Subject: Rotary clamp carrier with travelling tightener

Hello,

We build panel-gluing lines for furniture and worktop plants. We need a rotary wood clamp carrier, with a powered tightener that travels along the loading station and works the screw clamps. One operator now tightens every clamp by hand, which sets the pace of the line and gives uneven joints. We expect to sell 30 a year.

The carrier needs 20 sections of six clamps, each squeezing with up to 13.3 kN. Panels are up to 2.4 m long, 200 to 750 mm wide and 20 to 50 mm thick, and weigh up to 70 kg. They must come out flat. The clamps have to be movable along the panel by hand. Opening six clamps, closing six and bringing up the next section should take no more than 45 s of machine time.

The operator loads from the front, with the panel's near edge 900 to 1,200 mm above the floor. Our customers' halls give 3.2 m of clear height and a floor area 5.3 m wide by 5.3 m deep, guards and power supply included. Without wood the machine should stay under 5.5 t. It will be anchored to an ordinary concrete floor.

Sawdust and dripping glue are everywhere. The plants have 480 V three-phase, with 7.5 kW available for the main drive, and air at 6 bar.

Nobody may reach the moving clamps from the back or the sides; please use the distances of ISO 13857. The tightener must stop when it touches a person, and the operator needs a stop within reach along the whole front.

Our target is a build cost of $85,000. Plant fitters must be able to service the machine with ordinary tools and replace the drives with catalogue parts.

Regards,
Product manager, panel lines

# The design

**Twenty sections under a 3.2 m ceiling**

Six clamps at 13.3 kN give 80 kN. On a joint 2,400 x 50 mm that is 0.67 MPa, and more on thinner boards. A 750 mm panel needs long clamps, and their length sets the machine's size.

A single drum with 20 sections is the simplest carrier. At 177.8 mm between sections they lie 88.9 / tan 9° = 561 mm from its axis. The clamps reach 1,215 mm beyond that, so the drum stands 3.55 m high and fails the ceiling. I therefore stretch the circle into a loop: three roller chains of 7 in pitch over seven-tooth sprockets, with one section on each link. The shafts lie about 1,155 mm apart. The clamps stand upright on the upper run, 2,860 mm high, and hang from the lower one.

The front shaft lies at 1,440 mm. The station slopes 17° down toward the operator, so boards settle against the front jaws, and the near edge comes to 1,065 mm. The price is paid underneath, where the hanging nuts clear the floor by only 20 mm.

**One clamp, made 3,600 times a year**

Every dollar on a clamp costs $120 on the machine, so this is where the cost target bites. Two 25 x 50 x 2.5 tubes form the rails. A notched draw bar between them pulls the rear jaw, and a Tr20 x 4 screw with a winged nut pulls the bar. On a 50 mm board the squeeze acts 40 mm above the screw. The rails see 13.3 kN x 40 mm = 532 N m on 8,100 mm³, or 66 MPa in S355. Solid rails would be stiffer but add about 7 kg each, 1.7 t over 240 rails, and break the mass limit.

The notches are 32 mm apart and the screw moves the bar 40 mm, so every width has a notch. The openings run from 120 to 824 mm. A dog point in a slot of the bar ends the travel both ways, and the driver simply stalls there.

At friction of about 0.145, thread and washer together act like a 4.1 mm lever, so 13.3 kN takes 55 N m. The jaws are investment-cast steel and the nuts sand-cast ductile iron; at 3,600 a year the dies and patterns pay. The draw bars are laser-cut with no milling. Each clamp hangs on its section's beam by a bent hanger and is locked by one set screw, so it can be moved by hand.

**Turning the carrier**

The worst imbalance is full sections in front and empty ones behind. One panel gives 70 x 9.81 x 0.925 = 635 N m about the shaft, and the front sections together count as 2.25 of them: 1.4 kN m. With friction I allow 1.7 kN m. Through a 62:1 worm at half efficiency that asks 55 N m of a motor that gives 110 N m. The reducer is good for 3,500 N m, and its worm holds the load at rest. Starting and braking the sections come on top of the 1.7 kN m, so the ramps have to be worked out to stay within what motor and reducer can give.

The clamps' own weight pulls on the rear shaft too. By my estimate clamps and beam add 0.78 kN m to a panel's 0.635 kN m. A full section then gives about 1.41 kN m, so the chains pull with 1.41 x 2.25 / 0.205 = 15.5 kN. Two die springs preloaded to 10.5 kN each hold the rear bearings back. The bearings' shoes slide 6 mm inward, for the uneven motion of seven teeth, and 36 mm outward for chain wear.

The 75 mm shafts are sawn from ground bar and left without keyways. Locking assemblies rated at 5,000 N m hold the sprockets, and let me line up the teeth of all three before tightening.

**A tightener that finds loose clamps**

The carriage runs 3,300 mm on V rails along a 100 x 230 x 10 beam. I weigh electric servos against hydraulics. Three servos with gearboxes and sealed drives cost more than one pump, and the tool has to stall at every clamp, which an oil motor does without harm. So one 7.5 kW unit, 50 L/min at 80 bar, feeds three identical 100 cm³ motors for index, travel and tool. That also means one spare for three places.

The travel pinion has a 75 mm pitch circle, so 500 mm/s is 127 rpm. The tool takes the whole flow at 500 rpm, and a reducing valve sets its 55 N m. A sensor finds each nut, and rubber mounts let the driver centre itself. The driver waits 30 mm short of the nut, then an air cylinder moves it 60 mm, 30 mm over the wings.

Flatness comes from two bars that straddle the clamp, pressed down by two 63 mm air cylinders: 2 x 3,117 mm² x 0.6 MPa = 3.7 kN. On a 200 mm panel the reaction lies 190 mm from the cylinders' centre, a moment of 710 N m. Piston rods should not carry that, so a size 35 profile rail does.

The same 3.7 kN tries to lift and tip the carriage. On a 750 mm panel it acts 486 mm from the lower V rail. That is 1.8 kN m, and over 315 mm between the rails it puts 2.9 kN sideways on each wheel, before the carriage's own weight is counted. On 45° flanks this also wedges the wheels off the rails with as much again, so a lower wheel sees up to 2.9 + 1.9 = 4.8 kN across its axis.

Under the clamps a rest bar takes most of the load of the flattener. Its cylinders are bottomed when it works, so the load rests on metal rather than air. Before a step, the carrier backs off 2° to free the bar, which then swings 62° out of the way. The module's posts have mitred tops that stay more than 10 mm outside the nuts' sweep.

**Making thirty a year**

Thirty machines pay for no frame castings. Tubes are sawn, plates laser-cut, and both are welded. The 3.7 m beam has no milled seats. The upper V rail goes on first, and the holes for lower rail and rack are drilled from a jig that rolls on it. Eccentric wheel studs take up the remaining error.

**Hoses, assembly and service**

Pressure, return, air and one control cable pass through a closed cable chain to the carriage. The tool's hoses are 1/2 in: 50 L/min gives 6.6 m/s. They arch over the motor and follow its stroke.

The side frames are welded and tied first. Shafts, reducer and chains follow, then the sections with their six clamps. The rail module is built apart, the carriage rolls on from the end, and the end stops follow. The module is then levelled to the nuts. A screwed back door and side covers open the carriage for service.

**Check against the brief**

- 20 sections of six clamps: met. 13.3 kN: to be tested, as it moves with thread friction.
- Panels: length met, as 2,400 mm from the panel stop's straps end about 250 mm inside the section's beam; weight met, as the sums for reducer and springs take 70 kg; width met, 120 to 824 mm, but only from 184 mm at the end clamp, where a strap of the panel stop is in the way; thickness met, as the bars reach boards of 15 mm and the jaw faces are 57 mm high. Flatness: to be tested.
- 45 s: about 42.5 s. Twelve nuts at 2.1 s, up to 13 s of travel at 500 mm/s, 4.3 s for rest and index. To be tested.
- Clamps movable by hand: met after loosening one set screw, but each stays on its side of the middle chain, and the end clamp takes the panel stop with it.
- Sawdust and glue: to be tested. The V wheels and the flattener's guide are sealed; the clamp threads and the rack are open.
- Near edge: met, 1,065 mm.
- Height: met, 2,860 mm. Floor area: about 4.9 x 4.75 m as drawn, with the stop cord's switch and its cable, but not shown with the missing side guards, which must fit within the 5.3 x 5.3 m too.
- Mass: met by estimate, 4,550 kg.
- Anchoring: the feet of carrier and rail module have holes for M12 anchors, whose load in ordinary concrete is still to be worked out.
- Supply: 480 V and 6 bar met, by the units' ratings. Full flow at full pressure is 6.7 kW of oil power, too close to 7.5 kW to hold for long. The tool needs only about 40 bar at full flow, 3.3 kW. Whether the average stays low enough, with a stall at every clamp, is to be tested.
- ISO 13857: met through the mesh at the back, where 37 mm openings stand about 230 mm from the clamps against the 200 mm required. Met below it: a 110 mm gap would ask 850 mm and have about 700 mm, so the lowest rail leaves only 15 mm, which asks 120 mm. Met over the top: the panel stops pass about 350 mm from the right-hand mesh, and for high risk a 2,320 mm fence would ask 400 mm there. The fence is therefore 2,400 mm high, where 300 mm is enough. Missed at the sides, which are open ahead of the fence apart from the cabinet and tank on the left. They need more fence or a light curtain. The outriggers and the carriage cross the fence's line, so the way round them has to be worked out. The front stays open for loading, and nothing in the model yet stops a step from starting with the operator in the clamps' sweep.
- Stop along the front: met, by a cord at foot height. A cord between the outer posts would end up to 0.5 m short of the carriage's travel, so this one runs on to brackets under the ends of the chain tray, at least 60 mm past the carriage.
- Stop on contact: missed at the arm and the flattener, which have no cushions and need a guard or a sensor of their own. It has to be worked out how they feel a touch as they travel, and a hand under the bars before these press with 3.7 kN. At the carriage's body, to be tested. At 810 mm/s, 0.05 s of reaction and 13 m/s² of braking would take about 65 mm, and the foam is 72 mm thick. That margin is thin, and foam never squeezes flat, so the carriage runs at 500 mm/s, where stopping takes 35 mm.
- $85,000: not costed; the parts and hours have to be priced before release. The shared pump, like motors, unmilled beam and laser-cut clamp parts serve it.
- Service: met; the drives are catalogue units held by screws, pins or a shrink disc.

Two weak spots remain. The floor under the hanging clamps must be flat and kept clear of offcuts. The V wheels' side load has to be confirmed with their supplier.

**What comes next**

The model that follows doesn't have the protection of points 2 and 3 yet. All three points protect people, so each holds up its release:

1. Measure how far the carriage runs on after a touch and how far its foam gives.
2. Shut off the open sides, and choose what holds back a step while someone stands in the sweep at the front.
3. Choose and fit the protection for arm and flattener.

design.py (build123d, millimetres) builds the pieces and their assembly, and ends with product, the parts list, where each made piece names the folder of its shop programs. Its other words: bodies: what moves as one, the first standing still; joins: how the copies of a body hold; joints: a tree, each at 0 in the pose drawn; stops: copies that meet at the end of a range; loops: pins that close a linkage; couples: gears, screws, belts and cables; followers: pushed along until they touch; springs: their two ends; cables: drawn only; order: each copy with the way it comes from, and how far; show: about six seconds of the product at work; stands: false if it is held, hung or bolted down; mounted: what a wall, door or bench holds; carries: the load of its use; yearly: how many are made in a year; spec: the ratings, loads, sizes and flows of such a product; drives: what moves each axis; tools: tool points with their payload. Part 1 of 4:

FILE: design.py
"""Clamp carrier with 20 sections of six screw clamps, and its travelling tightener on a rail module."""

from math import acos, asin, atan2, cos, degrees, dist, pi, radians, sin, sqrt, tan

from build123d import *


# ---------------------------------------------------------------- stock sections
LEG_TUBE = dict(type="box", w=100, h=80, wall=5, r=10)
STAY_TUBE = dict(type="box", w=60, h=60, wall=4, r=8)
CROSS_TUBE = dict(type="box", w=100, h=200, wall=6, r=12)
BEAM_TUBE = dict(type="box", w=100, h=230, wall=10, r=16)
REST_TUBE = dict(type="box", w=50, h=100, wall=4, r=8)
SECTION_TUBE = dict(type="box", w=100, h=40, wall=5, r=10)
RAIL_TUBE = dict(type="box", w=25, h=50, wall=2.5, r=4)
FENCE_TUBE = dict(type="box", w=40, h=40, wall=2, r=4)
RUNWAY_ANGLE = dict(type="angle", w=80, h=40, wall=6)
TRAY_ANGLE = dict(type="angle", w=180, h=30, wall=5)
SEAT_BAR = dict(type="rect", w=100, h=20)
KEEL_BAR = dict(type="rect", w=20, h=35)
TRACK_BAR = dict(type="rect", w=12, h=80)
SPACER_BAR = dict(type="rect", w=38, h=25)
RACK_BAR = dict(type="rect", w=30, h=30)
SHAFT_BAR = dict(type="round", d=75)
ROD_BAR = dict(type="round", d=25)
UPPER_FOAM = dict(type="rect", w=195, h=72, r=22)
LOWER_FOAM = dict(type="rect", w=170, h=72, r=22)
SHEET, PLATE, HEAVY, SLAB = 3, 10, 12, 20
EDGE_BREAK = 0.3  # on the cut edges of pieces that are too large for the tumbler
PRESS = 0.06  # by which bushes are larger than their holes, and locking rings tighter than their seats
CLEAR = {5: 5.5, 6: 6.6, 8: 9, 10: 11, 12: 13.5, 16: 17.5, 20: 22}  # clearance holes
PITCH = {5: 0.8, 6: 1, 8: 1.25, 10: 1.5, 12: 1.75, 16: 2, 18: 1, 20: 2.5, 22: 1.5}  # M18 x 1 on the sensors, M22 x 1.5 on the buttons
SENSOR_L, SENSOR_PLUG, SENSOR_GAP = 65, 15, 5  # the gap is set by the barrel's thread

# ---------------------------------------------------------------- carrier: x along the shafts, y behind the front shaft
SHAFT_Z, SLOPE, SECTIONS = 1440, 17, 20
TEETH, LINK = 7, 177.8  # one section on each 7 in link
STEP = 360 / TEETH
PITCH_R = LINK / 2 / sin(radians(STEP / 2))
APOTHEM = LINK / 2 / tan(radians(STEP / 2))
RUN_LINKS = 5  # links that lie on the runways all through a step
CHAIN_X, ROLLER_D, ROLLER_W, LINK_H, LINK_T, LINK_PIN = 1370, 50, 50, 40, 8, 20
TAB_TOP, TAB_T, TAB_BOLT_X, TAB_BOLT_Z = 35, 12, 65, 28
SPROCKET_R, POCKET_FLARE, ROLLER_PLAY, WINDOW_R, WINDOW_D = 212, 50, 0.4, 125, 60
HUB_D, HUB_L, HUB_PILOT, HUB_BORE = 165, 80, 110, SHAFT_BAR["d"] + 0.1
LOCK_D, LOCK_L, LOCK_SEAT = 115, 28, 38  # the shafts are too long for the mill: keyless locking assemblies in place of keys
SHAFT_END, DRIVE_END = 1550, 1765
SIDE_X, LEG_X = 1432, 1494
BLOCK_H, BLOCK_BOLTS, BLOCK_FOOT = 82.6, 217, 28  # UCP215 pillow block
CAP_T, LINER_T = 25, 1.5
FRONT_TOP = SHAFT_Z - BLOCK_H
REAR_TOP = FRONT_TOP - CAP_T - LINER_T
LEG_Y, LEG_RAKE, POST_Y, BACK_LEG_Y, BACK_RAKE, BRACE_Z, STAY_RAKE = 80, 17, 1040, 1280, 10, 470, 35
CROSS_Y, FLANGE_W, FLANGE_H, FLANGE_BOLTS = (290, 870), 200, 220, (150, 140)
RUNWAY_UP, RUNWAY_DOWN = SHAFT_Z + PITCH_R - ROLLER_D / 2, SHAFT_Z - PITCH_R - ROLLER_D / 2
TRACK_X, TRACK_GAPS = 19, (20, 30)  # beside the sprocket, and short of each shaft's centre
CROSS_Z = RUNWAY_UP - TRACK_BAR["h"] - CROSS_TUBE["h"] / 2
SIDE_OUTLINE = [(-60, -275), (1460, -275), (1460, 120), (1400, 185), (45, 185), (-60, 75)]
SIDE_WINDOW, SHAFT_SLOT = (480, 750, -145, 100), 90
DOUBLER_Y, DOUBLER_Z, SIDE_HOLE = 1005, -100, 13
FRONT_HOLES, REAR_HOLES = [(160, 160), (285, 160), (345, 160), (215, 130), (450, 130)], [(1200, 140), (1400, 140), (1105, 105), (1320, 105)]
INDEX_SENSOR, CABLE_HOLE = (110, 60), 20.5
SHOE_L, SHOE_W, SHOE_SLOTS, SHOULDER_L, REAR_CAP, JACK_Y, JACK_L = 444, 84, 352, 30, (-184, 226), 770, 110  # take-up
TAKE_UP = (-6, 36)  # inward for the seven teeth's chordal motion, outward for 2% of chain wear
DIE_SPRING = (63, 38, 129)  # outside, bore and fitted length: the pair holds 21 kN against the 16 kN with which full sections pull the rear shaft
SEAT_D, SEAT_SPIGOT, SEAT_L, SEAT_CUP, SEAT_CUP_L = 60, 37, 10, 16.5, 4
WORM_DROP, WORM_D, WORM_RATIO, WORM_X, WORM_FLANGE_Y = 150, 50, 62, 75, 145
ARM_DROP, ARM_T, ARM_PLAY, ARM_BUSH_D = 330, 35, 5, 60  # the reducer hangs on the shaft, and a rubber bush takes its torque
QUILL_D, SHRINK_D, SHRINK_L = 90, 155, 39  # a shrink disc closes the reducer's hollow shaft
HOOK_D, HOOK_R, HOOK_BACK, HOOK_REACH, HOOK_TIP = 16, 35, 150, 280, 390
HOOK_Z, EYE_AT, GUSSET_X = (860, 760), 1010, 28

# ---------------------------------------------------------------- clamps: r runs outward along the clamp, w up toward its jaws
STATIONS = (-870, -515, -155, 295, 720, 1215)  # the clamps slide along their beam, and stand where they were set
UPRIGHT_STATIONS = (-940, -505, -155, 360, 760, 1215)
BEAM_R, BEAM_HALF = APOTHEM + TAB_TOP, 1330
BEAM_FRONT = BEAM_R + SECTION_TUBE["h"]
BEAM_STOPS, BEAM_STOP_W, KEY_HOLE = (-1245, 170), 30, 20  # two screw heads keep the clamps out of the way of the rest's arms and lugs
RAIL_R0, RAIL_R1, RAIL_TOP, RAIL_GAP = 320, 1334, 5, 38
RAIL_BOTTOM, CLAMP_W = RAIL_TOP - RAIL_TUBE["h"], RAIL_GAP + 2 * RAIL_TUBE["w"]
SCREW_W, SCREW_D, SCREW_LEAD, SCREW_L, SCREW_TIP = -10, 20, 4, 200, 1395  # Tr20 x 4 to DIN 103, greased
JAW_FACE, JAW_W, JAW_TOP, JAW_T, NOSE_T = 1300, 102, 62, 14, 10
WASHER_T, NUT_L, WING_SPAN, WING_T, WING_L, NUT_D = 3, 53, 64, 10, 33, 32
NUT_FLANGE, NUT_FLANGE_T, BOSS_D, KEEPER_T, KEEPER_GRIP = 46, 8, 32, 6, 4.5
NUT_R = RAIL_R1 + NOSE_T + WASHER_T
BAR_R0, BAR_L, BAR_W, BAR_T = 311, 934, 36, 8
NOTCH_PITCH, NOTCH_L, NOTCH_W, NOTCHES, FIRST_NOTCH = 32, 14.6, 20, 23, 366
OPENING, CLOSING = 35, 5  # the jaw's travel each way, over one notch in all; closed, the screw ends flush with its nut
DOG_R, DOG_D, DOG_L, DOG_SCREW_L, DOG_PLAY = 1108, 12, 8.3, 35, 0.5  # a dog point in a slot of the draw bar ends both ways
OPENING_SPRING = dict(wire=2, outer=26, active_coils=10, free_length=100, fitted_length=JAW_FACE - BAR_R0 - BAR_L)
HEEL, JAW_PLAY, STRAP_RELIEF, STRAP_H = 110, 1.2, 2, 13  # tipping the rear jaw lifts the tooth under its heel out of the draw bar
LEAF_T, LEAF_W, LEAF_AT, LEAF_TIP, LEAF_BEND, LEAF_RISE, LEAF_FALL, LEAF_FREE = 0.8, 60, 83, 6, 4.8, 11, 30, 4  # presses 22 N under the rails and keeps the tooth in when the clamp hangs
WIDE_JAW, USUAL_JAW, IDLE_JAW = (FIRST_NOTCH + HEEL + k * NOTCH_PITCH for k in (2, 3, 19))
HANGER_T, HANGER_W, HANGER_BEND, HANGER_RIM, HANGER_PLAY, SET_SCREW_W, SET_SCREW_L, SPACER_L = 8, 136, 15, 12, 1.6, 8, 60, 50  # hanger and spacer
STOP_X, STOP_R0, STOP_L, STOP_W, STRAP_R, STRAP_W, STRAP_T = 1325, 290, 1045, 10, (352, 1150), 60, 6
CUT_BACK_X, STRAP_TONGUE, CUT_BACK_R = LEAF_W / 2 + 4, 24, 3  # the inner strap is cut back to let the jaw spring pass at the widest opening
STOP_SLEEVE, STOP_SLEEVE_HOLE = (10, 6.4, 25), 10.5  # outside, bore and length: the screw presses it on the tube's inner wall
BOARD_T, PANEL_END, EMPTY = 30, 1310, (0, 10)

# ---------------------------------------------------------------- rail module and carriage: u along the station's clamps, w square to them
MODULE_R = 1500
BEAM_X0, BEAM_L, BEAM_U, BEAM_TOP = -1750, 3700, 10, -305
BEAM_BACK, BEAM_BOTTOM = BEAM_U + BEAM_TUBE["w"], BEAM_TOP - BEAM_TUBE["h"]
SEAT_U, KEEL_U, VEE_T, VEE_H, VEE_HOLE, VEE_SLOT, SEAT_HOLE = 5, 62, 14, 35, 10, 17, 13  # keel, rack and lower rail
SEAT_HOLES = range(50, BEAM_L, 100)
VEE_HOLES = range(120, BEAM_L, 165)
RACK_START, RACK_L, MODULE, PINION_TEETH, RACK_HOLE, RACK_CLEAR = 50, 3600, 3, 25, 11, 10
RACK_HOLES = range(150, RACK_L, 300)
RACK_TOP = BEAM_BOTTOM - 3  # clear of the tube, whose height strays
UPPER_VEE = (SEAT_U - VEE_T / 2, BEAM_TOP)
LOWER_VEE = (KEEL_U + KEEL_BAR["w"] + VEE_T / 2, BEAM_BOTTOM - 15)
POST_X, POST_TOP, SOLE_Y, LEVEL_Y = (-1360, 110, 1585), -395, (-1330, -590), (-1290, -640)
POST_MITRE = 60  # keeps the posts' tops 1410 from the front shaft, outside the nuts' sweep
TRAY_X0, TRAY_L, TRAY_U, TRAY_W = -1900, 4020, -151, -780
CORD_AT, CORD_HOLE, CORD_BOLTS = (-178, -815), 12, [(-23, 12), (23, -12)]  # stop cord at the operator's feet, along the whole station
CORD_X = (TRAY_X0, TRAY_X0 + TRAY_L - PLATE)  # its brackets, past the carriage at both ends of the travel
DRAG_U, DRAG_W, DRAG_T, DRAG_TOP, DRAG_PITCH, DRAG_LINKS, DRAG_END_X = -145, 130, 60, -380, 66, 39, 170
DRAG_BEND = 23  # the most that one link turns on the next
HOSE_HOLE, HOSE_LANES = 34, [(-10, -122), (35, -103), (-10, -82), (35, -58)]  # where the cable and hoses come up through the tray
BUFFER_AT, BUFFER_D, BUFFER_L, BOBBIN_D, BOBBIN_L = (-35, -335), 50, 35, 40, 30
REST_X0, REST_L, REST_U, REST_STROKE = -1305, 2840, 190, 125
ARM_X, ARM_GAP, LUG_T, SIDE_WASHER = (-1265, 130, 1490), 29, 25, 1.5  # two washers locate the rest at the middle lug; it floats at the others
PIVOT, TAIL, ANCHOR = (150, -270), (232, -360), (150, -760)  # the cylinders' pins
PIVOT_D, PIVOT_BUSH, CLEVIS_D = 25.4, 32, 20
END_ARM = [(176, -125), (190, -125), (190, -145), (245, -145), (262, -370), (245, -392), (110, -400), (110, -370), (120, -330), (117, -243)]
MIDDLE_ARM = [(176, -125), (190, -125), (190, -145), (240, -145), (240, -215), (180, -298), (140, -305), (118, -285), (117, -243)]
PARK_X, TRAVEL, BODY_W = -1555, 3300, 310
INNER_W = BODY_W - 2 * PLATE
BACK_LINE = [(-341, 210), (-312, -310), (-218, -620)]
HOOD_LINE = [(200, 381), (-46, 374), BACK_LINE[0]]
CHEEK = [*BACK_LINE, (-77, -660), (28, -645), (28, -600), (2, -560), (2, -345), (-20, -320), (-20, -262), (53, -262), (53, -215), (-11, -135), (-3, 25), (5, 119), (143, 250), (749, 293), (801, 324), (787, 398), HOOD_LINE[1]]
CHEEK_WINDOWS = [(-260, -70, -70, 135), (-255, -80, -330, -180)]
COVER = [(-328, 200), (-300, -310), (-208, -598), (-70, -600), (-45, -575), (-152, -478), (-152, -345), (-60, -345), (-26, -114), (-9, 124), (144, 306), (-35, 351)]
COVER_SCREWS = [(-196, 252), (118, 298), (-42, -110), (-196, -582), (-78, -582)]
DOOR_SCREWS = [(0, 40), (0, 480), (1, 290)]  # leg of the back line, and distance along it
UPPER_PAD, LOWER_PAD, CONTACT_PAD, PAD_STUB = (-330, 122, 300), (-228, -312, 335), (280, 125, 8), (14, 30)  # a contact pad lies under each cushion
PAD_CENTRES = [(UPPER_PAD[0] + UPPER_PAD[2] / 2, UPPER_PAD[1]), (LOWER_PAD[0], LOWER_PAD[1] + LOWER_PAD[2] / 2)]
DECK_U, DECK_W, DECK_L, NOSE_AT = 490, 292, 230, (783, 322)
# the inside of the carriage
WALL_U, WALL_T, WALL_TOP, WALL_BOTTOM = -20, 16, -100, -653
WHEEL_X, WHEEL_D, WHEEL_ROOT, WHEEL_T, WHEEL_GAP = 95, 70, 54, 28, 4
UPPER_WHEEL_W = UPPER_VEE[1] + VEE_H + WHEEL_ROOT / 2
LOWER_WHEEL_W = LOWER_VEE[1] - VEE_H - WHEEL_ROOT / 2
STANDOFF_D, SPIGOT_D, SPIGOT_L, STUD_HOLE = 40, 20, 10, 24
STANDOFF_L = LOWER_VEE[0] - WHEEL_T / 2 - WHEEL_GAP - WALL_U
PINION_R, PINION_L, PINION_HUB = MODULE * PINION_TEETH / 2, 78, 48
PINION_W = RACK_TOP - RACK_BAR["h"] + MODULE - PINION_R
MOTOR_PILOT, MOTOR_BOLTS, MOTOR_SHAFT, MOTOR_KEY, MOTOR_FLANGE = 82.55, 106.4, 25.4, 6.35, 14  # SAE A two-bolt flange
VALVE_AT, VALVE_BOLTS, PARK_SENSOR = (-40, -330), (90, 110), (70, -495)
ROD_X, ROD_W, BULKHEAD_U, SLIDE_U, SLEEVE_D, SLEEVE_L, BUSH_D, BUSH_L = 80, -125, -278, -145, 45, 90, 32, 30
ROD_LEAD, ROD_HOLE = 1, 30
ROD_L = WALL_U - WALL_T - BULKHEAD_U + HEAVY + 2
PILOT_BORE, ROD_BORE, SLEEVE_LEAD, DRIVER_LEAD = MOTOR_PILOT + 0.05, ROD_BAR["d"] + 0.05, 0.5, 2
FLOAT_X, FLOAT_W, ADVANCE = 72, 55, 60
TOOL_U = SLIDE_U + BOBBIN_L
DRIVER_U, DRIVER_L, DRIVER_D, DRIVER_NECK, DRIVER_HEAD, DRIVER_BORE, DRIVER_DEPTH, DRIVER_SLOT = TOOL_U + 17, 168, 76, 48, 55, 38, 34, 24
RETURN_SPRING = dict(wire=2.5, outer=33, active_coils=13, free_length=140, fitted_length=WALL_U - WALL_T - SLIDE_U)  # 33 to 96 N at every clamp, for millions of strokes
FINDER_X, FINDER_U, THROAT_U, THROAT_SPAN, TERMINAL_W, JUNCTION_AT = 80, 62, -30, (68, 368), 185, (-75, 285)
GUIDE_W, GUIDE_H, GUIDE_SEAT, GUIDE_HOLES, GUIDE_GRIP = 34, 29, 1, range(98, 368, 80), 17  # size 35 profile rail to ISO 12090
RUNNER, RUNNER_BOLTS, COUPLING_L = (100, 138, 48), (82, 62), 36  # its long flanged block: 1400 N m against the 710 N m of a load 200 wide
RUNNER_W, RUNNER_U = THROAT_SPAN[1] - RUNNER[1] / 2, THROAT_U - GUIDE_SEAT + RUNNER[2]
FLATTENER = [(128, 180), (975, 180), (978, 208), (750, 285), (350, 285), (230, 358), (RUNNER_U + WALL_T, 358), (RUNNER_U + WALL_T, 240)]  # its tail, between the cheeks
FLATTENER_X, SADDLE_W, RAM_U, RAM_BOLTS, STROKE = 75, 242, (445, 535), 56.5, 160  # at full stroke the saddle's studs stay above the rear jaws

# ---------------------------------------------------------------- cabinet, power unit, fence
CABINET_AT, CABINET = (-1850, -230, 1090), (200, 800, 700)
STAND_Y, CABINET_BOLTS_Z, RIVET_NUT_D = (-190, 530), (1150, 1730), 11
TANK_AT, TANK = (-2230, -60, 0), (560, 740, 450)
FENCE_CORNER, FENCE_W, FENCE_H, FENCE_RAILS = (1680, 2800), 1650, 2400, (35, 1050, 2380)  # the lowest rail leaves 15 above the floor
LEFT_FENCE_X, NARROW_W = -1620, 560  # closes the left side up to the cabinet
MESH_PITCH, MESH_WIRE = 40, 3  # openings under 40, for 200 to the clamps by ISO 13857


def turned(point, angle):
    """A point of a plane, turned about its origin."""
    c, s = cos(radians(angle)), sin(radians(angle))
    return point[0] * c - point[1] * s, point[0] * s + point[1] * c


def chain_pins():
    """(y, z) of the chain pins, from the one under the station up and round; the rear shaft's y, and the angle by which it leads."""
    seat = lambda k, lead=0: turned((-PITCH_R, 0), SLOPE + lead - k * STEP)
    reach = lambda pin: sqrt(LINK**2 - (PITCH_R - abs(pin[1])) ** 2)
    front = [seat(k - 0.5) for k in range(3)]
    upper = [(front[-1][0] + reach(front[-1]) + k * LINK, PITCH_R) for k in range(RUN_LINKS + 2)]
    lower = [(front[0][0] + reach(front[0]) + k * LINK, -PITCH_R) for k in range(RUN_LINKS, -1, -1)]
    lead = 0
    for _ in range(8):
        rear_y, by_lower = (end[0] + reach(seat(k, lead)) - seat(k, lead)[0] for end, k in ((upper[-1], 3), (lower[0], 6)))
        lead += degrees((by_lower - rear_y) / (2 * APOTHEM))
    rear = [(rear_y + seat(k, lead)[0], seat(k, lead)[1]) for k in range(3, 7)]
    return [(y, SHAFT_Z + z) for y, z in front + upper + rear + lower], rear_y, lead


def rest_angle(reach):
    """The angle at the rest's pivot between the two pins of a cylinder of that length."""
    a, b = dist(PIVOT, ANCHOR), dist(PIVOT, TAIL)
    return degrees(acos((a**2 + b**2 - reach**2) / (2 * a * b)))


PINS, REAR_Y, REAR_LEAD = chain_pins()
REST_REACH = dist(ANCHOR, TAIL)
REST_SWING = round(rest_angle(REST_REACH + REST_STROKE) - rest_angle(REST_REACH) - 0.05, 1)
BOTTOM = (Align.CENTER, Align.CENTER, Align.MIN)
TOP = (Align.CENTER, Align.CENTER, Align.MAX)
X, Y, Z = Vector(1, 0, 0), Vector(0, 1, 0), Vector(0, 0, 1)


# ================================================================ features that many pieces share
def facing(point, way, across=None):
    """A place at point whose z looks along way."""
    return Plane(origin=point, x_dir=across, z_dir=way).location


def grid(dx, dy, centre=(0, 0)):
    return [(centre[0] + i * dx / 2, centre[1] + j * dy / 2) for i in (-1, 1) for j in (-1, 1)]


def box(x0, x1, y0, y1):
    return [(x0, y0), (x1, y0), (x1, y1), (x0, y1)]


def shape(outline, corner=0, holes=(), windows=(), window_corner=5):
    """A sketch: an outline with rounded corners, less round holes (d, places) and windows."""
    with BuildSketch() as sketch:
        Polygon(*outline, align=None)
        if corner:
            fillet(sketch.vertices(), corner)
        for d, places in holes:
            with Locations(*places):
                Circle(d / 2, mode=Mode.SUBTRACT)
        for window in windows:
            add(shape(window, window_corner), mode=Mode.SUBTRACT)
    face = sketch.sketch.face()
    return face if face.normal_at().Z > 0 else -face


def plate(thickness, *outline, **features):
    with BuildPart() as part:
        extrude(shape(*outline, **features), thickness)
    return part.part


def rims(part):
    """The cut edges on both faces of a plate, or both ends of a bar along z; round holes are left out."""
    faces = part.faces().filter_by(GeomType.PLANE).filter_by(lambda face: abs(face.normal_at().Z) > 0.3).sort_by(Axis.Z)
    return [edge for face in (faces[0], faces[-1]) for edge in face.edges() if not edge.is_closed]


def broken(blank, edges=rims):
    """The blank with its cut edges chamfered."""
    with BuildPart() as part:
        add(blank)
        chamfer(edges(part.part), EDGE_BREAK)
    return part.part


def profile(stock):
    """The section of a stock bar."""
    with BuildSketch() as sketch:
        if stock["type"] == "round":
            Circle(stock["d"] / 2)
        elif stock["type"] == "angle":
            Rectangle(stock["w"], stock["wall"], align=Align.MIN)
            Rectangle(stock["wall"], stock["h"], align=Align.MIN)
        elif "r" in stock:
            RectangleRounded(stock["w"], stock["h"], stock["r"])
        else:
            Rectangle(stock["w"], stock["h"])
        if stock["type"] == "box":
            offset(amount=-stock["wall"], mode=Mode.SUBTRACT)
    return sketch.sketch


def sawn(stock, length, start=0, end=0, mitre=0, holes=()):
    """A bar along z. Its ends rise toward +y by start and end, the far one toward +x by mitre; holes are (d, depth, way out, places)."""
    spare = 200
    with BuildPart() as part:
        extrude(Pos(0, 0, -spare) * profile(stock), length + 2 * spare)
        split(bisect_by=Plane((0, 0, 0), z_dir=(0, -tan(radians(start)), 1)), keep=Keep.TOP)
        split(bisect_by=Plane((0, 0, length), z_dir=(-tan(radians(mitre)), -tan(radians(end)), 1)), keep=Keep.BOTTOM)
        for d, depth, way, places in holes:
            with Locations(*[facing(place, way) for place in places]):
                Cylinder(d / 2, depth, align=TOP, mode=Mode.SUBTRACT)
    return part.part


def rounds(*steps, z=0):
    """Half section of a turned piece: (diameter, length) one after the other from z."""
    points = [(0, z)]
    for d, length in steps:
        points += [(d / 2, z), (d / 2, z + length)]
        z += length
    return Plane.XZ * shape([*points, (0, z)])


def ring(outer, inner, length, lead=0):
    with BuildPart() as part:
        Cylinder(outer / 2, length, align=BOTTOM)
        Hole(inner / 2)
        if lead:
            chamfer(part.edges().filter_by(GeomType.CIRCLE), lead)
    return part.part


def folded(line, thickness, radius):
    """Section of a bent strip: line is one of its faces, and the metal lies to the left of it."""
    with BuildSketch() as sketch:
        with BuildLine():
            FilletPolyline(*line, radius=radius)
            offset(amount=thickness, side=Side.LEFT)
        make_face()
    return sketch.sketch


def along(line, leg, distance):
    """The place so far along one leg of a line in the u-w plane, and the way to the right of it."""
    a, b = Vector(0, *line[leg]), Vector(0, *line[leg + 1])
    way = (b - a).normalized()
    return a + way * distance, way.cross(X)


def keyed_bore(d, width, height):
    with BuildSketch() as sketch:
        Circle(d / 2)
        Rectangle(height, width, align=(Align.MIN, Align.CENTER))
    return sketch.sketch


# ================================================================ standard parts
def screw(kind, d, length):
    head_d, head_h = {"hex": {10: (16, 6.4), 12: (18, 7.5), 16: (24, 10), 20: (30, 12.5)}, "cap": {6: (10, 6), 8: (13, 8), 10: (16, 10), 12: (18, 12)}, "button": {5: (9.5, 2.75), 6: (10.5, 3.3), 8: (14, 4.4), 10: (17.5, 5.5)}, "set": {d: (0, 0)}}[kind][d]
    with BuildPart() as part:
        Cylinder(d / 2, length, align=TOP)
        if kind == "hex":
            with BuildSketch():
                RegularPolygon(head_d / 2, 6, major_radius=False)
            extrude(amount=head_h)
        else:
            if kind == "cap":
                Cylinder(head_d / 2, head_h, align=BOTTOM)
            if kind == "button":
                revolve(Plane.XZ * shape([(0, 0), (head_d / 2, 0), (head_d / 2, head_h * 0.15), (head_d * 0.45, head_h * 0.4), (head_d * 0.2, head_h), (0, head_h)]), Axis.Z)
            with BuildSketch(Plane.XY.offset(head_h)):
                RegularPolygon(d * (0.38 if kind == "cap" else 0.27), 6, major_radius=False)
            extrude(amount=-d * 0.4, mode=Mode.SUBTRACT)
    return part.part


def nut(d, thin=False):
    flats, height = ({18: (24, 4), 20: (30, 10)} if thin else {6: (10, 5.2), 16: (24, 14.8), 20: (30, 18)})[d]
    with BuildPart() as part:
        with BuildSketch():
            RegularPolygon(flats / 2, 6, major_radius=False)
            Circle(d / 2, mode=Mode.SUBTRACT)
        extrude(amount=height)
    return part.part


def screwed_ring(outer, inner, length, screws):
    """A locking assembly or shrink disc with the heads of its M10 screws. It slides on loose, and the screws draw its cones into a press fit."""
    with BuildPart() as part:
        add(ring(outer, inner, length, 0.5))
        with Locations((0, 0, length)), PolarLocations((outer + inner) / 4, screws):
            Cylinder(8, 10, align=BOTTOM)
    return part.part


def make_dog_screw():
    """Its tip lies on z = 0."""
    with BuildPart() as part:
        revolve(rounds((DOG_D, DOG_L), (16, DOG_SCREW_L - DOG_L)), Axis.Z)
        with BuildSketch(Plane.XY.offset(DOG_SCREW_L)):
            RegularPolygon(4, 6, major_radius=False)
        extrude(amount=-8, mode=Mode.SUBTRACT)
    return part.part


def make_shoulder_screw():
    with BuildPart() as part:
        revolve(rounds((12, 18), (16, SHOULDER_L), (24, 11), z=-18), Axis.Z)
        with BuildSketch(Plane.XY.offset(SHOULDER_L + 11)):
            RegularPolygon(4, 6, major_radius=False)
        extrude(amount=-6, mode=Mode.SUBTRACT)
    return part.part


def make_sensor():
    """M18 x 1 barrel with its face on z = 0 and its M12 plug above."""
    with BuildPart() as part:
        revolve(rounds((18, SENSOR_L), (14, SENSOR_PLUG)), Axis.Z)
    return part.part


def make_contact_pad():
    """Its back lies on z = 0, and its socket reaches through the cover."""
    with BuildPart() as part:
        Box(*CONTACT_PAD, align=BOTTOM)
        Cylinder(PAD_STUB[0] / 2, PAD_STUB[1], align=TOP)
    return part.part


def make_cord_switch():
    """Its flange lies on z = 0, where the cord enters; the reset knob stands toward -x."""
    with BuildPart() as part:
        extrude(shape(box(-30, 30, -22, 22), 4, holes=[(CLEAR[6], CORD_BOLTS)]), 6)
        extrude(shape(box(-16, 16, -22, 22), 4), 120)
        with Locations(facing((-16, -8, 80), -X)):
            Cylinder(11, 12, align=BOTTOM)
    return part.part


def make_cord_eye():
    with BuildPart() as part:
        revolve(rounds((6, PLATE), (20, 6), z=-PLATE), Axis.Z)
        with Locations(facing((0, 0, 19), Y)):
            add(ring(36, 20, 8).moved(Pos(0, 0, -4)))
    return part.part


def make_guide_rail():
    """Stands on z = 0 and runs along y."""
    with BuildPart() as part:
        extrude(shape(box(-GUIDE_W / 2, GUIDE_W / 2, *THROAT_SPAN)), GUIDE_H)
        with Locations(*[(0, w, GUIDE_H) for w in GUIDE_HOLES]):
            CounterBoreHole(CLEAR[8] / 2, 7, GUIDE_H - GUIDE_GRIP)
    return part.part


def make_guide_block():
    """The rail stands on z = 0."""
    wide, long, high = RUNNER
    with BuildPart() as part:
        extrude(Pos(0, 0, high) * shape(box(-35, 35, -long / 2, long / 2), 3), 7.5 - high)
        extrude(Pos(0, 0, high) * shape(box(-wide / 2, wide / 2, -53, 53), holes=[(10, grid(*RUNNER_BOLTS))]), -18)
        with Locations(*[(x, y, high) for x, y in grid(*RUNNER_BOLTS)]):
            Cylinder(5, 18, align=TOP, mode=Mode.SUBTRACT)
        Box(GUIDE_W + 0.1, long, GUIDE_H + 0.05, align=BOTTOM, mode=Mode.SUBTRACT)
    return part.part


def make_rod_coupling():
    """Bears on z = 0, with its stud below."""
    with BuildPart() as part:
        revolve(rounds((16, 30), (45, COUPLING_L), z=-30), Axis.Z)
        with Locations((0, 0, COUPLING_L)):
            Cylinder(8, 27, align=TOP, mode=Mode.SUBTRACT)
    return part.part


JUNCTION_BOLTS = [(-45, 0), (15, 0)]


def make_junction_box():
    with BuildPart() as part:
        extrude(shape(box(-60, 60, -35, 35), 6), 50)
        with Locations(*JUNCTION_BOLTS):
            Cylinder(3, 12, align=BOTTOM, mode=Mode.SUBTRACT)
    return part.part


def make_bobbin():
    with BuildPart() as part:
        Cylinder(BOBBIN_D / 2, BOBBIN_L, align=BOTTOM)
        with Locations(facing((0, 0, 0), -Z), (0, 0, BOBBIN_L)):
            Cylinder(4, 12, align=TOP, mode=Mode.SUBTRACT)
    return part.part


def make_buffer():
    with BuildPart() as part:
        Cylinder(BUFFER_D / 2, BUFFER_L, align=BOTTOM)
        Cylinder(5, 12, align=BOTTOM, mode=Mode.SUBTRACT)
    return part.part


def make_grommet():
    """Its groove takes the tray, whose top lies on z = 0."""
    wall = TRAY_ANGLE["wall"]
    with BuildPart() as part:
        revolve(rounds((HOSE_HOLE + 3, 2), (HOSE_HOLE, wall), (HOSE_HOLE + 5, 2), z=-wall - 2), Axis.Z)
        Hole(HOSE_HOLE / 2 - 2)
    return part.part


def make_gland():
    with BuildPart() as part:
        revolve(rounds((20, 13), (27, 5), (24, 20), z=-13), Axis.Z)
        fillet(part.edges().sort_by(Axis.Z)[-1], 4)
        Hole(7)
    return part.part


def make_rivet_nut():
    with BuildPart() as part:
        revolve(rounds((RIVET_NUT_D, 15), (15, 1), z=-15), Axis.Z)
        Hole(4)
    return part.part


def make_earth_stud():
    """M6 weld stud with its nut and serrated washer."""
    with BuildPart() as part:
        revolve(rounds((12, 4), (6, 12)), Axis.Z)
        with Locations((0, 0, 4)):
            add(nut(6))
    return part.part


def make_pillow_block():
    """UCP215 housing: the shaft along z, the base below -y."""
    with BuildPart() as part:
        extrude(shape(box(-137, 137, -BLOCK_H, BLOCK_FOOT - BLOCK_H), 4), 37, both=True)
        extrude(shape([(-88, -60), (88, -60), (78, 0), (-78, 0)]), 24, both=True)
        Cylinder(80, 56)
        Hole(48.05)
        with Locations(*[facing((side * BLOCK_BOLTS / 2, BLOCK_FOOT - BLOCK_H, 0), Y) for side in (-1, 1)]):
            Cylinder(CLEAR[20] / 2 + 1, BLOCK_FOOT, align=TOP, mode=Mode.SUBTRACT)
        Cylinder(56.05, 30.1, mode=Mode.SUBTRACT)
        with Locations(facing((0, 79, 0), Y)):
            Cylinder(4, 14, align=BOTTOM)
    return part.part


INSERT_SCREW = facing((0, SHAFT_BAR["d"] / 2 + 10, 33.5), Y)


def make_bearing_insert():
    with BuildPart() as part:
        revolve(rounds((96, 24), (112, 30), (96, 24), z=-39), Axis.Z)
        Hole(SHAFT_BAR["d"] / 2)
        with Locations(INSERT_SCREW):
            Cylinder(4, 24, mode=Mode.SUBTRACT)
    return part.part


def make_motor():
    """Orbital motor with its encoder: the flange's face on z = 0, the ports toward +y."""
    with BuildPart() as part:
        revolve(rounds((50, 25), (88, 40), (84, 95), (MOTOR_PILOT, 6), z=-160), Axis.Z)
        extrude(shape([(-72, 0), (-50, -24), (0, -50), (50, -24), (72, 0), (50, 24), (0, 50), (-50, 24)], 14), -MOTOR_FLANGE)
        with Locations((0, 30, -66)):
            Box(44, 44, 58)
        with Locations(*[facing((0, 52, z), Y) for z in (-51, -81)]):
            Cylinder(11, 14, align=BOTTOM)
        with Locations((-MOTOR_BOLTS / 2, 0), (MOTOR_BOLTS / 2, 0)):
            Cylinder(CLEAR[12] / 2, MOTOR_FLANGE, align=TOP, mode=Mode.SUBTRACT)
        revolve(rounds((40.1, 30.1), (MOTOR_SHAFT + 0.1, 56), z=-80.05), Axis.Z, mode=Mode.SUBTRACT)
        Cylinder(MOTOR_SHAFT / 2 + 0.05, 60, mode=Mode.SUBTRACT)
    return part.part


def make_motor_shaft():
    with BuildPart() as part:
        revolve(rounds((40, 30), (MOTOR_SHAFT, 105), z=-80), Axis.Z)
        with Locations((12, 0, 36)):
            Box(7, MOTOR_KEY, 32)
    return part.part


MOTOR_KEY_TOP = 15.5
MOTOR_SEAT = (MOTOR_SHAFT + 0.03, MOTOR_KEY + 0.03, MOTOR_KEY_TOP + 0.2)  # bore, keyway and its reach from the axis
MOTOR_KEYWAY = keyed_bore(*MOTOR_SEAT)
REDUCER_X = -LEG_X - LEG_TUBE["w"] / 2 - SLAB
WORM_AXIS = facing((-WORM_FLANGE_Y, -WORM_DROP, -WORM_X), X, Y)


WORM_WHEEL_D = 2 * WORM_DROP - WORM_D


def make_reducer():
    """Worm reducer: the output along z, the torque arm toward -y, the motor toward -x."""
    with BuildPart() as part:
        revolve(rounds((150, 15), (310, 120), (150, 15), z=-150), Axis.Z)
        fillet(part.edges().filter_by(GeomType.CIRCLE).group_by(SortBy.RADIUS)[-1], 12)
        extrude(Pos(0, 0, -ARM_PLAY) * shape([(-95, -100), (95, -100), (50, -ARM_DROP - 50), (-50, -ARM_DROP - 50)], 20, holes=[(ARM_BUSH_D, [(0, -ARM_DROP)])]), -ARM_T)
        with Locations(WORM_AXIS):
            Cylinder(56, 2 * WORM_FLANGE_Y, align=BOTTOM)
            Cylinder(68, 22, align=BOTTOM)
            Cylinder(MOTOR_PILOT / 2 + 0.03, 7, align=BOTTOM, mode=Mode.SUBTRACT)
            Cylinder(WORM_D / 2 + 0.05, 240, align=BOTTOM, mode=Mode.SUBTRACT)
            with Locations((0, -MOTOR_BOLTS / 2), (0, MOTOR_BOLTS / 2)):
                Cylinder(6, 18, align=BOTTOM, mode=Mode.SUBTRACT)
        revolve(rounds((105.1, 55), (WORM_WHEEL_D + 0.1, 40.1), (105.1, 55), z=-150.05), Axis.Z, mode=Mode.SUBTRACT)
    return part.part


def make_arm_bush():
    """Rubber between two steel sleeves; the inner one is the longer."""
    with BuildPart() as part:
        revolve(rounds((32, ARM_PLAY), (ARM_BUSH_D + PRESS, ARM_T), (32, ARM_PLAY)), Axis.Z)
        Hole(10.1)
    return part.part


def make_worm_wheel():
    with BuildPart() as part:
        revolve(rounds((QUILL_D, 44), (105, 57), (WORM_WHEEL_D, 40), (105, 55), z=-196), Axis.Z)
        revolve(rounds((SHAFT_BAR["d"] - PRESS, 44), (HUB_BORE, 152), z=-196), Axis.Z, mode=Mode.SUBTRACT)
    return part.part


def make_worm():
    with BuildPart() as part:
        revolve(rounds((WORM_D, 231), z=9), Axis.Z)
        extrude(MOTOR_KEYWAY, 60, mode=Mode.SUBTRACT)
    return part.part


def chain_link(outer):
    """A link of the conveyor chain: pins along x at z = +- half a pitch, the tab toward -x and outward (-y)."""
    inside = ROLLER_W / 2 + 1 + outer * (LINK_T + 1)
    with BuildPart() as part:
        with BuildSketch(Plane.YZ.offset(inside), Plane.YZ.offset(-inside - LINK_T)):
            SlotCenterToCenter(LINK, LINK_H, rotation=90)
        extrude(amount=LINK_T)
        extrude(shape([(-inside, 0), (-inside, -TAB_TOP), (-85, -TAB_TOP), (-85, TAB_T - TAB_TOP), (-inside - LINK_T, TAB_T - TAB_TOP), (-inside - LINK_T, 0)]), 48, both=True)
        with Locations(*[facing((-TAB_BOLT_X, -TAB_TOP, z), -Y) for z in (-TAB_BOLT_Z, TAB_BOLT_Z)]):
            Cylinder(6, TAB_T, align=TOP, mode=Mode.SUBTRACT)
        with Locations(*[facing((0, 0, z), X) for z in (-LINK / 2, LINK / 2)]):
            if outer:
                Cylinder(LINK_PIN / 2, 2 * (inside + LINK_T + 4))
            else:
                Cylinder(ROLLER_D / 2, ROLLER_W)
                Cylinder(15, 2 * inside)
                Cylinder(LINK_PIN / 2 + 0.1, 100, mode=Mode.SUBTRACT)
    return part.part


def air_cylinder(side, bore, length, rod, stroke):
    """Tie-rod cylinder along z with its rod end at z = length; the piston's room starts at z = 20."""
    cap = 20
    with BuildPart() as part:
        with BuildSketch(Plane.XY, Plane.XY.offset(length - cap)):
            RectangleRounded(side, side, 5)
        extrude(amount=cap)
        Cylinder(bore / 2 + 3, length, align=BOTTOM)
        with GridLocations(side - 14, side - 14, 2, 2):
            Cylinder(3.5, length, align=BOTTOM)
        with Locations(*[facing((side / 2, 0, z), X) for z in (cap / 2, length - cap / 2)]):
            Cylinder(6, 12, align=BOTTOM)
        revolve(rounds((bore, stroke + 20), (rod + 0.1, length), z=cap), Axis.Z, mode=Mode.SUBTRACT)
    return part.part


RAM_L, PUSHER_L, REST_BARREL_Z = 256, 114, 25


def make_flattener_cylinder():
    with BuildPart() as part:
        add(air_cylinder(78, 63, RAM_L, 20, STROKE))
        with Locations(*[(x, y, RAM_L) for x, y in grid(RAM_BOLTS, RAM_BOLTS)]):
            Cylinder(4, 16, align=TOP, mode=Mode.SUBTRACT)
    return part.part


RAM_TOP = DECK_W + HEAVY + RAM_L
RAM_SHOULDER = RAM_TOP - SADDLE_W - HEAVY - COUPLING_L


def make_flattener_rod():
    with BuildPart() as part:
        revolve(rounds((62.9, 20), (20, RAM_SHOULDER - 40), (16, 24), z=20), Axis.Z)
    return part.part


def make_advance_cylinder():
    with BuildPart() as part:
        add(air_cylinder(47, 32, PUSHER_L, 12, ADVANCE))
        with Locations(*grid(32.5, 32.5)[::3]):
            Cylinder(3, 14, align=BOTTOM, mode=Mode.SUBTRACT)
    return part.part


PUSHER_TIP = SLIDE_U - HEAVY - BULKHEAD_U


def make_advance_rod():
    with BuildPart() as part:
        revolve(rounds((31.9, 20), (12, PUSHER_TIP - 40), z=20), Axis.Z)
        with Locations((0, 0, PUSHER_TIP)):
            Cylinder(4, 14, align=TOP, mode=Mode.SUBTRACT)
    return part.part


def make_rest_cylinder():
    """Its rear eye lies at the origin, along x."""
    with BuildPart() as part:
        with Locations(Pos(0, 0, REST_BARREL_Z) * Rot(0, 0, 90)):
            add(air_cylinder(64, 50, 240, 20, REST_STROKE))
        extrude(Plane.YZ * shape(box(-18, 18, -18, REST_BARREL_Z + 5), 12, holes=[(CLEVIS_D + 0.05, [(0, 0)])]), 16, both=True)
    return part.part


def make_rest_rod():
    with BuildPart() as part:
        revolve(rounds((49.9, 20), (20, REST_REACH - REST_BARREL_Z - 60), z=REST_BARREL_Z + 20), Axis.Z)
        extrude(Plane.YZ * shape(box(-18, 18, REST_REACH - 45, REST_REACH + 18), 12, holes=[(CLEVIS_D + 0.05, [(0, REST_REACH)])]), LUG_T / 2, both=True)
    return part.part


def make_vee_wheel():
    depth = (WHEEL_D - WHEEL_ROOT) / 2
    with BuildPart() as part:
        half = [(12.55, WHEEL_T / 2), (WHEEL_D / 2, WHEEL_T / 2), (WHEEL_D / 2, depth)]
        revolve(Plane.XZ * shape([*half, (WHEEL_ROOT / 2, 0), *[(r, -z) for r, z in half[::-1]]]), Axis.Z)
    return part.part


def make_wheel_stud():
    """Its shoulder bears on z = 0."""
    with BuildPart() as part:
        revolve(rounds((16, WALL_T), (32, WHEEL_GAP - 0.05), (25, WHEEL_T + 0.1), (32, 3), z=-WALL_T), Axis.Z)
        with BuildSketch(Plane.XY.offset(WHEEL_GAP + WHEEL_T + 3.05)):
            RegularPolygon(5, 6, major_radius=False)
        extrude(amount=-8, mode=Mode.SUBTRACT)
    return part.part


def make_vee_rail():
    """Hardened 90 degree track along z: its back on y = 0, its edge toward +y."""
    with BuildPart() as part:
        extrude(shape([(-VEE_T / 2, 0), (VEE_T / 2, 0), (VEE_T / 2, VEE_H - VEE_T / 2), (0.5, VEE_H - 0.5), (-0.5, VEE_H - 0.5), (-VEE_T / 2, VEE_H - VEE_T / 2)]), BEAM_L)
        with BuildSketch(Plane.YZ):
            with Locations(*[(VEE_HOLE, z) for z in VEE_HOLES]):
                SlotOverall(VEE_SLOT, CLEAR[8], rotation=90)
        extrude(amount=VEE_T, both=True, mode=Mode.SUBTRACT)
    return part.part


def make_valve_block():
    """Manifold on z = 0 with a proportional valve for the traverse and a directional one for the tool, each with one connector for both coils."""
    with BuildPart() as part:
        extrude(shape(box(-55, 55, -65, 65), 3, holes=[(CLEAR[8], grid(*VALVE_BOLTS))]), 45)
        with Locations((0, -23, 45), (0, 23, 45)):
            Box(66, 44, 52, align=BOTTOM)
            Box(56, 36, 78, align=BOTTOM)
        with Locations(*[facing((0, y, 72), X) for y in (-23, 23)]):
            Cylinder(19, 160)
    return part.part


TERMINAL_BOLTS = [(-90, 0), (90, 0)]


def make_valve_terminal():
    """Air valves and the carriage's inputs and outputs on one bus node."""
    with BuildPart() as part:
        extrude(shape(box(-100, 100, -45, 45), 4, holes=[(CLEAR[6], TERMINAL_BOLTS)]), 8)
        with Locations((-45, 0, 8)):
            Box(64, 84, 52, align=BOTTOM)
        with Locations(*[(x, 0, 8) for x in (5, 25, 45, 65)]):
            Box(18, 80, 44, align=BOTTOM)
    return part.part


DRAG_FLOAT, DRAG_WALL, DRAG_LID, DRAG_PIN, DRAG_FOOT, BRACKET_L = 1.5, 4, 2.7, 12, 3.5, 40
DRAG_R = (DRAG_TOP - TRAY_W - DRAG_T - DRAG_FLOAT) / 2
DRAG_X0 = PARK_X + BODY_W / 2
DRAG_MID = (DRAG_U + DRAG_W / 2, DRAG_TOP - DRAG_T / 2)
DRAG_BOLTS = [(DRAG_MID[0], DRAG_MID[1] + side * 44) for side in (-1, 1)]
DRAG_FOOT_BOLTS = [(DRAG_END_X - 60, DRAG_MID[0] + side * 52) for side in (-1, 1)]


def drag_pins(travel):
    """(x, w) of the cable chain's pins, from the carriage round the loop to the anchor."""
    start, loop_x = DRAG_X0 + BRACKET_L + travel, 420 + travel / 2

    def at(s):
        bend = min(max(s - loop_x + start, 0) / DRAG_R, pi)
        return min(start + s, loop_x) + DRAG_R * sin(bend) - max(s - loop_x + start - pi * DRAG_R, 0), DRAG_MID[1] - DRAG_R * (1 - cos(bend))

    for _ in range(6):
        s, pins = 0, [at(0)]
        for _ in range(DRAG_LINKS):
            for _ in range(5):
                s += DRAG_PITCH - dist(at(s), pins[-1])
            pins.append(at(s))
        loop_x += (DRAG_END_X - pins[-1][0]) / 2
    return pins


def drag_angles(travel):
    """How far each link has turned down from +x."""
    pins = drag_pins(travel)
    return [degrees(atan2(abs(a[1] - b[1]), b[0] - a[0])) for a, b in zip(pins, pins[1:])]


def drag_cheeks(x0, x1, eye_x, outer):
    """Two side walls from x0 to x1 with a round end at eye_x: the outer pair has holes, the inner pair pins."""
    half, y = DRAG_T / 2 - DRAG_LID, DRAG_W / 2 - (DRAG_WALL if outer else 2 * DRAG_WALL + 0.3)
    with BuildPart() as part:
        with BuildSketch(Plane.XZ.offset(y), Plane.XZ.offset(-y - DRAG_WALL)):
            Polygon(*box(x0, x1, -half - 1, half + 1), align=None)
            with Locations((eye_x, 0)):
                Circle(half - 0.3)
                if outer:
                    Circle(DRAG_PIN / 2 + 0.15, mode=Mode.SUBTRACT)
        extrude(amount=DRAG_WALL)
        if not outer:
            with Locations(*[facing((eye_x, side * y, 0), Y * side) for side in (-1, 1)]):
                Cylinder(DRAG_PIN / 2, DRAG_W / 2 - y, align=BOTTOM)
    return part.part


def drag_lid(x0, x1, side):
    return Plane.XY.offset(side * (DRAG_T - DRAG_LID) / 2 - DRAG_LID / 2) * shape(box(x0, x1, -DRAG_W / 2, DRAG_W / 2))


def make_drag_link():
    """Closed link of the cable chain, from its pins at the origin along +x; it bends toward -z."""
    with BuildPart() as part:
        add(drag_cheeks(7, DRAG_PITCH - 28, 0, False))
        add(drag_cheeks(28, DRAG_PITCH - 7, DRAG_PITCH, True))
        extrude(drag_lid(0.7, DRAG_PITCH - 0.7, 1), DRAG_LID)
        extrude(drag_lid(7, DRAG_PITCH - 7, -1), DRAG_LID)
    return part.part


def make_drag_bracket():
    with BuildPart() as part:
        extrude(Plane.YZ * shape(box(-DRAG_W / 2, DRAG_W / 2, -54, 54), 4, holes=[(CLEAR[6], [(0, w - DRAG_MID[1]) for _, w in DRAG_BOLTS])], windows=[box(10 - DRAG_W / 2, DRAG_W / 2 - 10, -26, 26)]), 5)
        add(drag_cheeks(0, BRACKET_L - 7, BRACKET_L, True))
        extrude(drag_lid(0, BRACKET_L - 0.7, 1), DRAG_LID)
        extrude(drag_lid(0, BRACKET_L - 7, -1), DRAG_LID)
    return part.part


def make_drag_anchor():
    """Lies as a link does in the lower run, with its foot toward +z."""
    with BuildPart() as part:
        add(drag_cheeks(9, BRACKET_L, 0, False))
        extrude(Plane.XY.offset(DRAG_T / 2 + DRAG_FLOAT) * shape(box(3, 75, -DRAG_W / 2, DRAG_W / 2), holes=[(CLEAR[6], [(DRAG_END_X - x, u - DRAG_MID[0]) for x, u in DRAG_FOOT_BOLTS])]), -DRAG_FOOT)
        extrude(drag_lid(9, BRACKET_L, -1), DRAG_LID)
    return part.part


def make_power_unit():
    """Tank with the pump submerged under its motor, return filter, filler and the six-way distribution valve."""
    with BuildPart() as part:
        extrude(shape(box(-TANK[0] / 2, TANK[0] / 2, -TANK[1] / 2, TANK[1] / 2), 20), TANK[2] - 10)
        with Locations((0, 0, TANK[2] - 10)):
            Box(TANK[0] + 20, TANK[1] + 20, 10, align=BOTTOM)
        with Locations((-60, 60, TANK[2])):
            add(revolve(rounds((300, 16), (200, 70), (300, 16), (262, 330), (274, 100)), Axis.Z, mode=Mode.PRIVATE))
            with Locations((0, -150, 260)):
                Box(120, 70, 130)
        with Locations((170, -220, TANK[2])):
            Box(110, 190, 90, align=BOTTOM)
        with Locations((-170, -270, TANK[2]), (170, 260, TANK[2])):
            Cylinder(40, 70, align=BOTTOM)
    return part.part


WALL = 2
BUTTONS = [(-100, 620), (-100, 560), (-100, 500)]
CONTROLS = {"Controller": (130, 100, 75, 250, 520), "Power supply": (60, 125, 115, 400, 520), "Safety relay": (45, 100, 115, 500, 520), "Valve amplifier": (45, 100, 115, 565, 520), "Pump contactor": (55, 170, 110, 540, 250), "Fuse holder": (54, 80, 65, 615, 250), "Terminal strip": (120, 70, 55, 400, 250), "Rest valve": (50, 110, 70, 250, 250)}  # sizes and place
AIR_UNIT, CABINET_GLANDS = (-100, 150), [(-100, y) for y in range(100, 760, 50)] + [(-150, y) for y in range(125, 300, 50)]
MAIN_SWITCH, CASE_EARTH, DOOR_EARTH = (-100, CABINET[1], 400), (-WALL, 400, 90), (480, 90)


def make_cabinet():
    """Wall enclosure, open toward -x; the origin is the lower front corner of its back."""
    deep, wide, high = CABINET
    with BuildPart() as part:
        Box(deep, wide, high, align=(Align.MAX, Align.MIN, Align.MIN))
        offset(amount=-WALL, openings=part.faces().sort_by(Axis.X)[0], kind=Kind.INTERSECTION)
        with Locations(*[facing((-deep, y, z), X) for y, z in grid(wide - 24, high - 24, (wide / 2, high / 2))]):
            Box(22, 22, 12, align=BOTTOM)
            Cylinder(3, 12, align=BOTTOM, mode=Mode.SUBTRACT)
        with Locations(*[facing((0, y - CABINET_AT[1], z - CABINET_AT[2]), X) for y in STAND_Y for z in CABINET_BOLTS_Z]):
            Cylinder(CLEAR[8] / 2, WALL, align=TOP, mode=Mode.SUBTRACT)
        with Locations(*[facing((x, 0, z), -Y) for x, z in [*BUTTONS, AIR_UNIT]], facing(MAIN_SWITCH, Y)):
            Cylinder(11, WALL, align=TOP, mode=Mode.SUBTRACT)
        with Locations(*CABINET_GLANDS):
            Cylinder(10.25, WALL, align=BOTTOM, mode=Mode.SUBTRACT)
        add(facing(CASE_EARTH, -X) * make_earth_stud())
        with Locations((-WALL, wide / 2, 520), (-WALL, wide / 2, 250)):
            Box(7.5, 500, 35, align=(Align.MAX, Align.CENTER, Align.CENTER))
    return part.part


def make_cabinet_door():
    _, wide, high = CABINET
    with BuildPart() as part:
        extrude(shape(box(0, wide, 0, high), 4, holes=[(CLEAR[6], grid(wide - 24, high - 24, (wide / 2, high / 2)))]), WALL)
        add(Pos(*DOOR_EARTH, WALL) * make_earth_stud())
    return part.part

def rail_unit(name):
    """A unit that clips on the 35 mm DIN rail at z = 0."""
    wide, high, deep = CONTROLS[name][:3]
    with BuildPart() as part:
        extrude(shape(box(-wide / 2, wide / 2, -high / 2, high / 2), 2), deep)
        Box(wide, 35, 7.5, align=BOTTOM, mode=Mode.SUBTRACT)
        with Locations((0, high / 2, deep), (0, -high / 2, deep)):
            Box(wide, 36, 40, mode=Mode.SUBTRACT)
    return part.part


def button(head):
    with BuildPart() as part:
        revolve(rounds((19, 30), (22, 12), (30, 10), (head, 14), z=-42), Axis.Z)
        fillet(part.edges().sort_by(Axis.Z)[-1], 4)
    return part.part


def make_main_switch():
    """Lies behind the wall, which ends on z = 0; its handle screws into it."""
    with BuildPart() as part:
        extrude(Pos(0, 0, -WALL) * shape(box(-25, 25, -35, 35), 3), -70)
        with Locations((0, 0, -WALL)):
            Cylinder(11, 14, align=TOP, mode=Mode.SUBTRACT)
    return part.part


def make_switch_handle():
    with BuildPart() as part:
        revolve(rounds((22, 14), (64, 14), z=-14), Axis.Z)
        extrude(shape(box(-7, 7, -28, 28), 5), 36)
    return part.part


def make_air_unit():
    """Filter and regulator with its gauge, dump valve and pressure switch, on a bulkhead along z."""
    with BuildPart() as part:
        revolve(rounds((22, 12), (30, 30), z=-12), Axis.Z)
        with Locations((0, 0, 65)):
            Box(70, 60, 70)
            with Locations(Rot(90, 0, 0)):
                add(revolve(rounds((44, 55), (60, 60), (52, 130), z=-85), Axis.Z, mode=Mode.PRIVATE))
            Cylinder(22, 55, align=BOTTOM)
    return part.part


def mesh(panel_w, height):
    wide = panel_w - FENCE_TUBE["w"]
    nx, ny = round(wide / MESH_PITCH), round(height / MESH_PITCH)
    dx, dy = (wide - MESH_WIRE) / nx, (height - MESH_WIRE) / ny
    gap = Wire.make_rect(dx - MESH_WIRE, dy - MESH_WIRE)
    with BuildPart() as part:
        extrude(Face(Wire.make_rect(wide, height), [gap.moved(place) for place in GridLocations(dx, dy, nx, ny).local_locations]), MESH_WIRE, dir=Z, clean=False)
    return part.part


def panel(x0, jaw, batten_x=None):
    """Glued boards between the jaws; the outer two may run on to the first clamp."""
    wide = JAW_FACE - jaw
    with BuildPart() as part:
        extrude(shape(box(x0, PANEL_END, 0, wide)), BOARD_T)
        if batten_x:
            for y in (0, wide - 35):
                extrude(shape(box(batten_x, x0, y, y + 35)), BOARD_T)
    return part.part


# ================================================================ carrier frame
FOOT_Z = HEAVY
LEG_L = (FRONT_TOP - CAP_T - FOOT_Z) / cos(radians(LEG_RAKE))
LEG_FOOT_Y = LEG_Y + LEG_L * sin(radians(LEG_RAKE))
POST_L = REAR_TOP - SLAB - FOOT_Z
BACK_FOOT_Y = BACK_LEG_Y + POST_L * tan(radians(BACK_RAKE))
FRONT_BRACE_L = 2 * (LEG_FOOT_Y - (BRACE_Z - FOOT_Z) * tan(radians(LEG_RAKE)) - LEG_TUBE["h"] / 2 / cos(radians(LEG_RAKE)))
REAR_BRACE_Y = POST_Y + LEG_TUBE["h"] / 2
REAR_BRACE_L = BACK_FOOT_Y - (BRACE_Z - FOOT_Z) * tan(radians(BACK_RAKE)) - LEG_TUBE["h"] / 2 / cos(radians(BACK_RAKE)) - REAR_BRACE_Y
STAY_H = BRACE_Z - LEG_TUBE["h"] / 2 - FOOT_Z
STAY_X = LEG_X + STAY_H * tan(radians(STAY_RAKE))
CROSS_L = 2 * (SIDE_X - HEAVY)
TRACK_L, RUNWAY_L = round(REAR_Y) - sum(TRACK_GAPS), round(REAR_Y) + 60
SHOE_SCREWS = [(0, end * SHOE_SLOTS / 2 + sum(TAKE_UP) / 2) for end in (-1, 1)]


def make_front_leg():
    return sawn(LEG_TUBE, LEG_L, LEG_RAKE, LEG_RAKE)


def make_rear_post():
    return sawn(LEG_TUBE, POST_L)


def make_rear_leg():
    return sawn(LEG_TUBE, POST_L / cos(radians(BACK_RAKE)), BACK_RAKE, BACK_RAKE)


def make_front_brace():
    return sawn(LEG_TUBE, FRONT_BRACE_L, -LEG_RAKE, LEG_RAKE)


def make_rear_brace():
    return sawn(LEG_TUBE, REAR_BRACE_L, 0, BACK_RAKE)


def make_outrigger():
    return sawn(STAY_TUBE, STAY_H / cos(radians(STAY_RAKE)), STAY_RAKE, STAY_RAKE)


def make_foot_plate():
    return plate(HEAVY, box(-65, 65, -90, 90), 10, holes=[(CLEAR[12], [(0, -68), (0, 68)])])


def make_front_cap():
    return plate(CAP_T, box(-50, 50, -145, 145), 5, holes=[(20, [(0, -BLOCK_BOLTS / 2), (0, BLOCK_BOLTS / 2)])])


def make_rear_cap():
    return broken(plate(SLAB, box(-50, 50, *REAR_CAP), 5, holes=[(12, SHOE_SCREWS)]))


def make_shoe_liner():
    """The shoe slides on it at every step."""
    return plate(LINER_T, box(-SHOE_W / 2, SHOE_W / 2, *REAR_CAP), 5, holes=[(16.5, SHOE_SCREWS)])


def make_side_plate():
    with BuildPart() as part:
        with BuildSketch():
            add(shape(SIDE_OUTLINE, 10, windows=[box(*SIDE_WINDOW)], window_corner=10, holes=[(CLEAR[12], [p for y in CROSS_Y for p in grid(*FLANGE_BOLTS, (y, CROSS_Z - SHAFT_Z))]), (18, [INDEX_SENSOR]), (SIDE_HOLE, FRONT_HOLES + REAR_HOLES), (CABLE_HOLE, [(CROSS_Y[0], CROSS_Z - SHAFT_Z)])]))
            with Locations((-200, 0), (round(REAR_Y) + 190, 0)):
                SlotCenterToCenter(400, SHAFT_SLOT, mode=Mode.SUBTRACT)
        extrude(amount=HEAVY)
    return broken(part.part)


def make_side_doubler():
    """Stiffens the side plate round the rear shaft's slot."""
    (rear, _), *corner, (_, top) = SIDE_OUTLINE[1:5]
    with BuildPart() as part:
        with BuildSketch():
            add(shape([(DOUBLER_Y, DOUBLER_Z), (rear, DOUBLER_Z), *corner, (DOUBLER_Y, top)], 10, holes=[(SIDE_HOLE, REAR_HOLES)]))
            with Locations((round(REAR_Y) + 190, 0)):
                SlotCenterToCenter(400, SHAFT_SLOT, mode=Mode.SUBTRACT)
        extrude(amount=STRAP_T)
    return broken(part.part)


def make_lower_runway():
    return broken(sawn(RUNWAY_ANGLE, RUNWAY_L))


def make_chain_track():
    """A pair carries the rollers of the upper run. They reach in on both sides of the sprockets and hand the rollers over at the top."""
    return broken(sawn(TRACK_BAR, TRACK_L))


def make_cross_member():
    return sawn(CROSS_TUBE, CROSS_L)


def make_cross_flange():
    return plate(HEAVY, box(-FLANGE_W / 2, FLANGE_W / 2, -FLANGE_H / 2, FLANGE_H / 2), 10, holes=[(12, grid(*FLANGE_BOLTS)), (CABLE_HOLE, [(0, 0)])])


def make_reducer_plate():
    return broken(plate(SLAB, box(-165, 165, -ARM_DROP - 60, -ARM_DROP + 60), 10, holes=[(20, [(0, -ARM_DROP)])]))
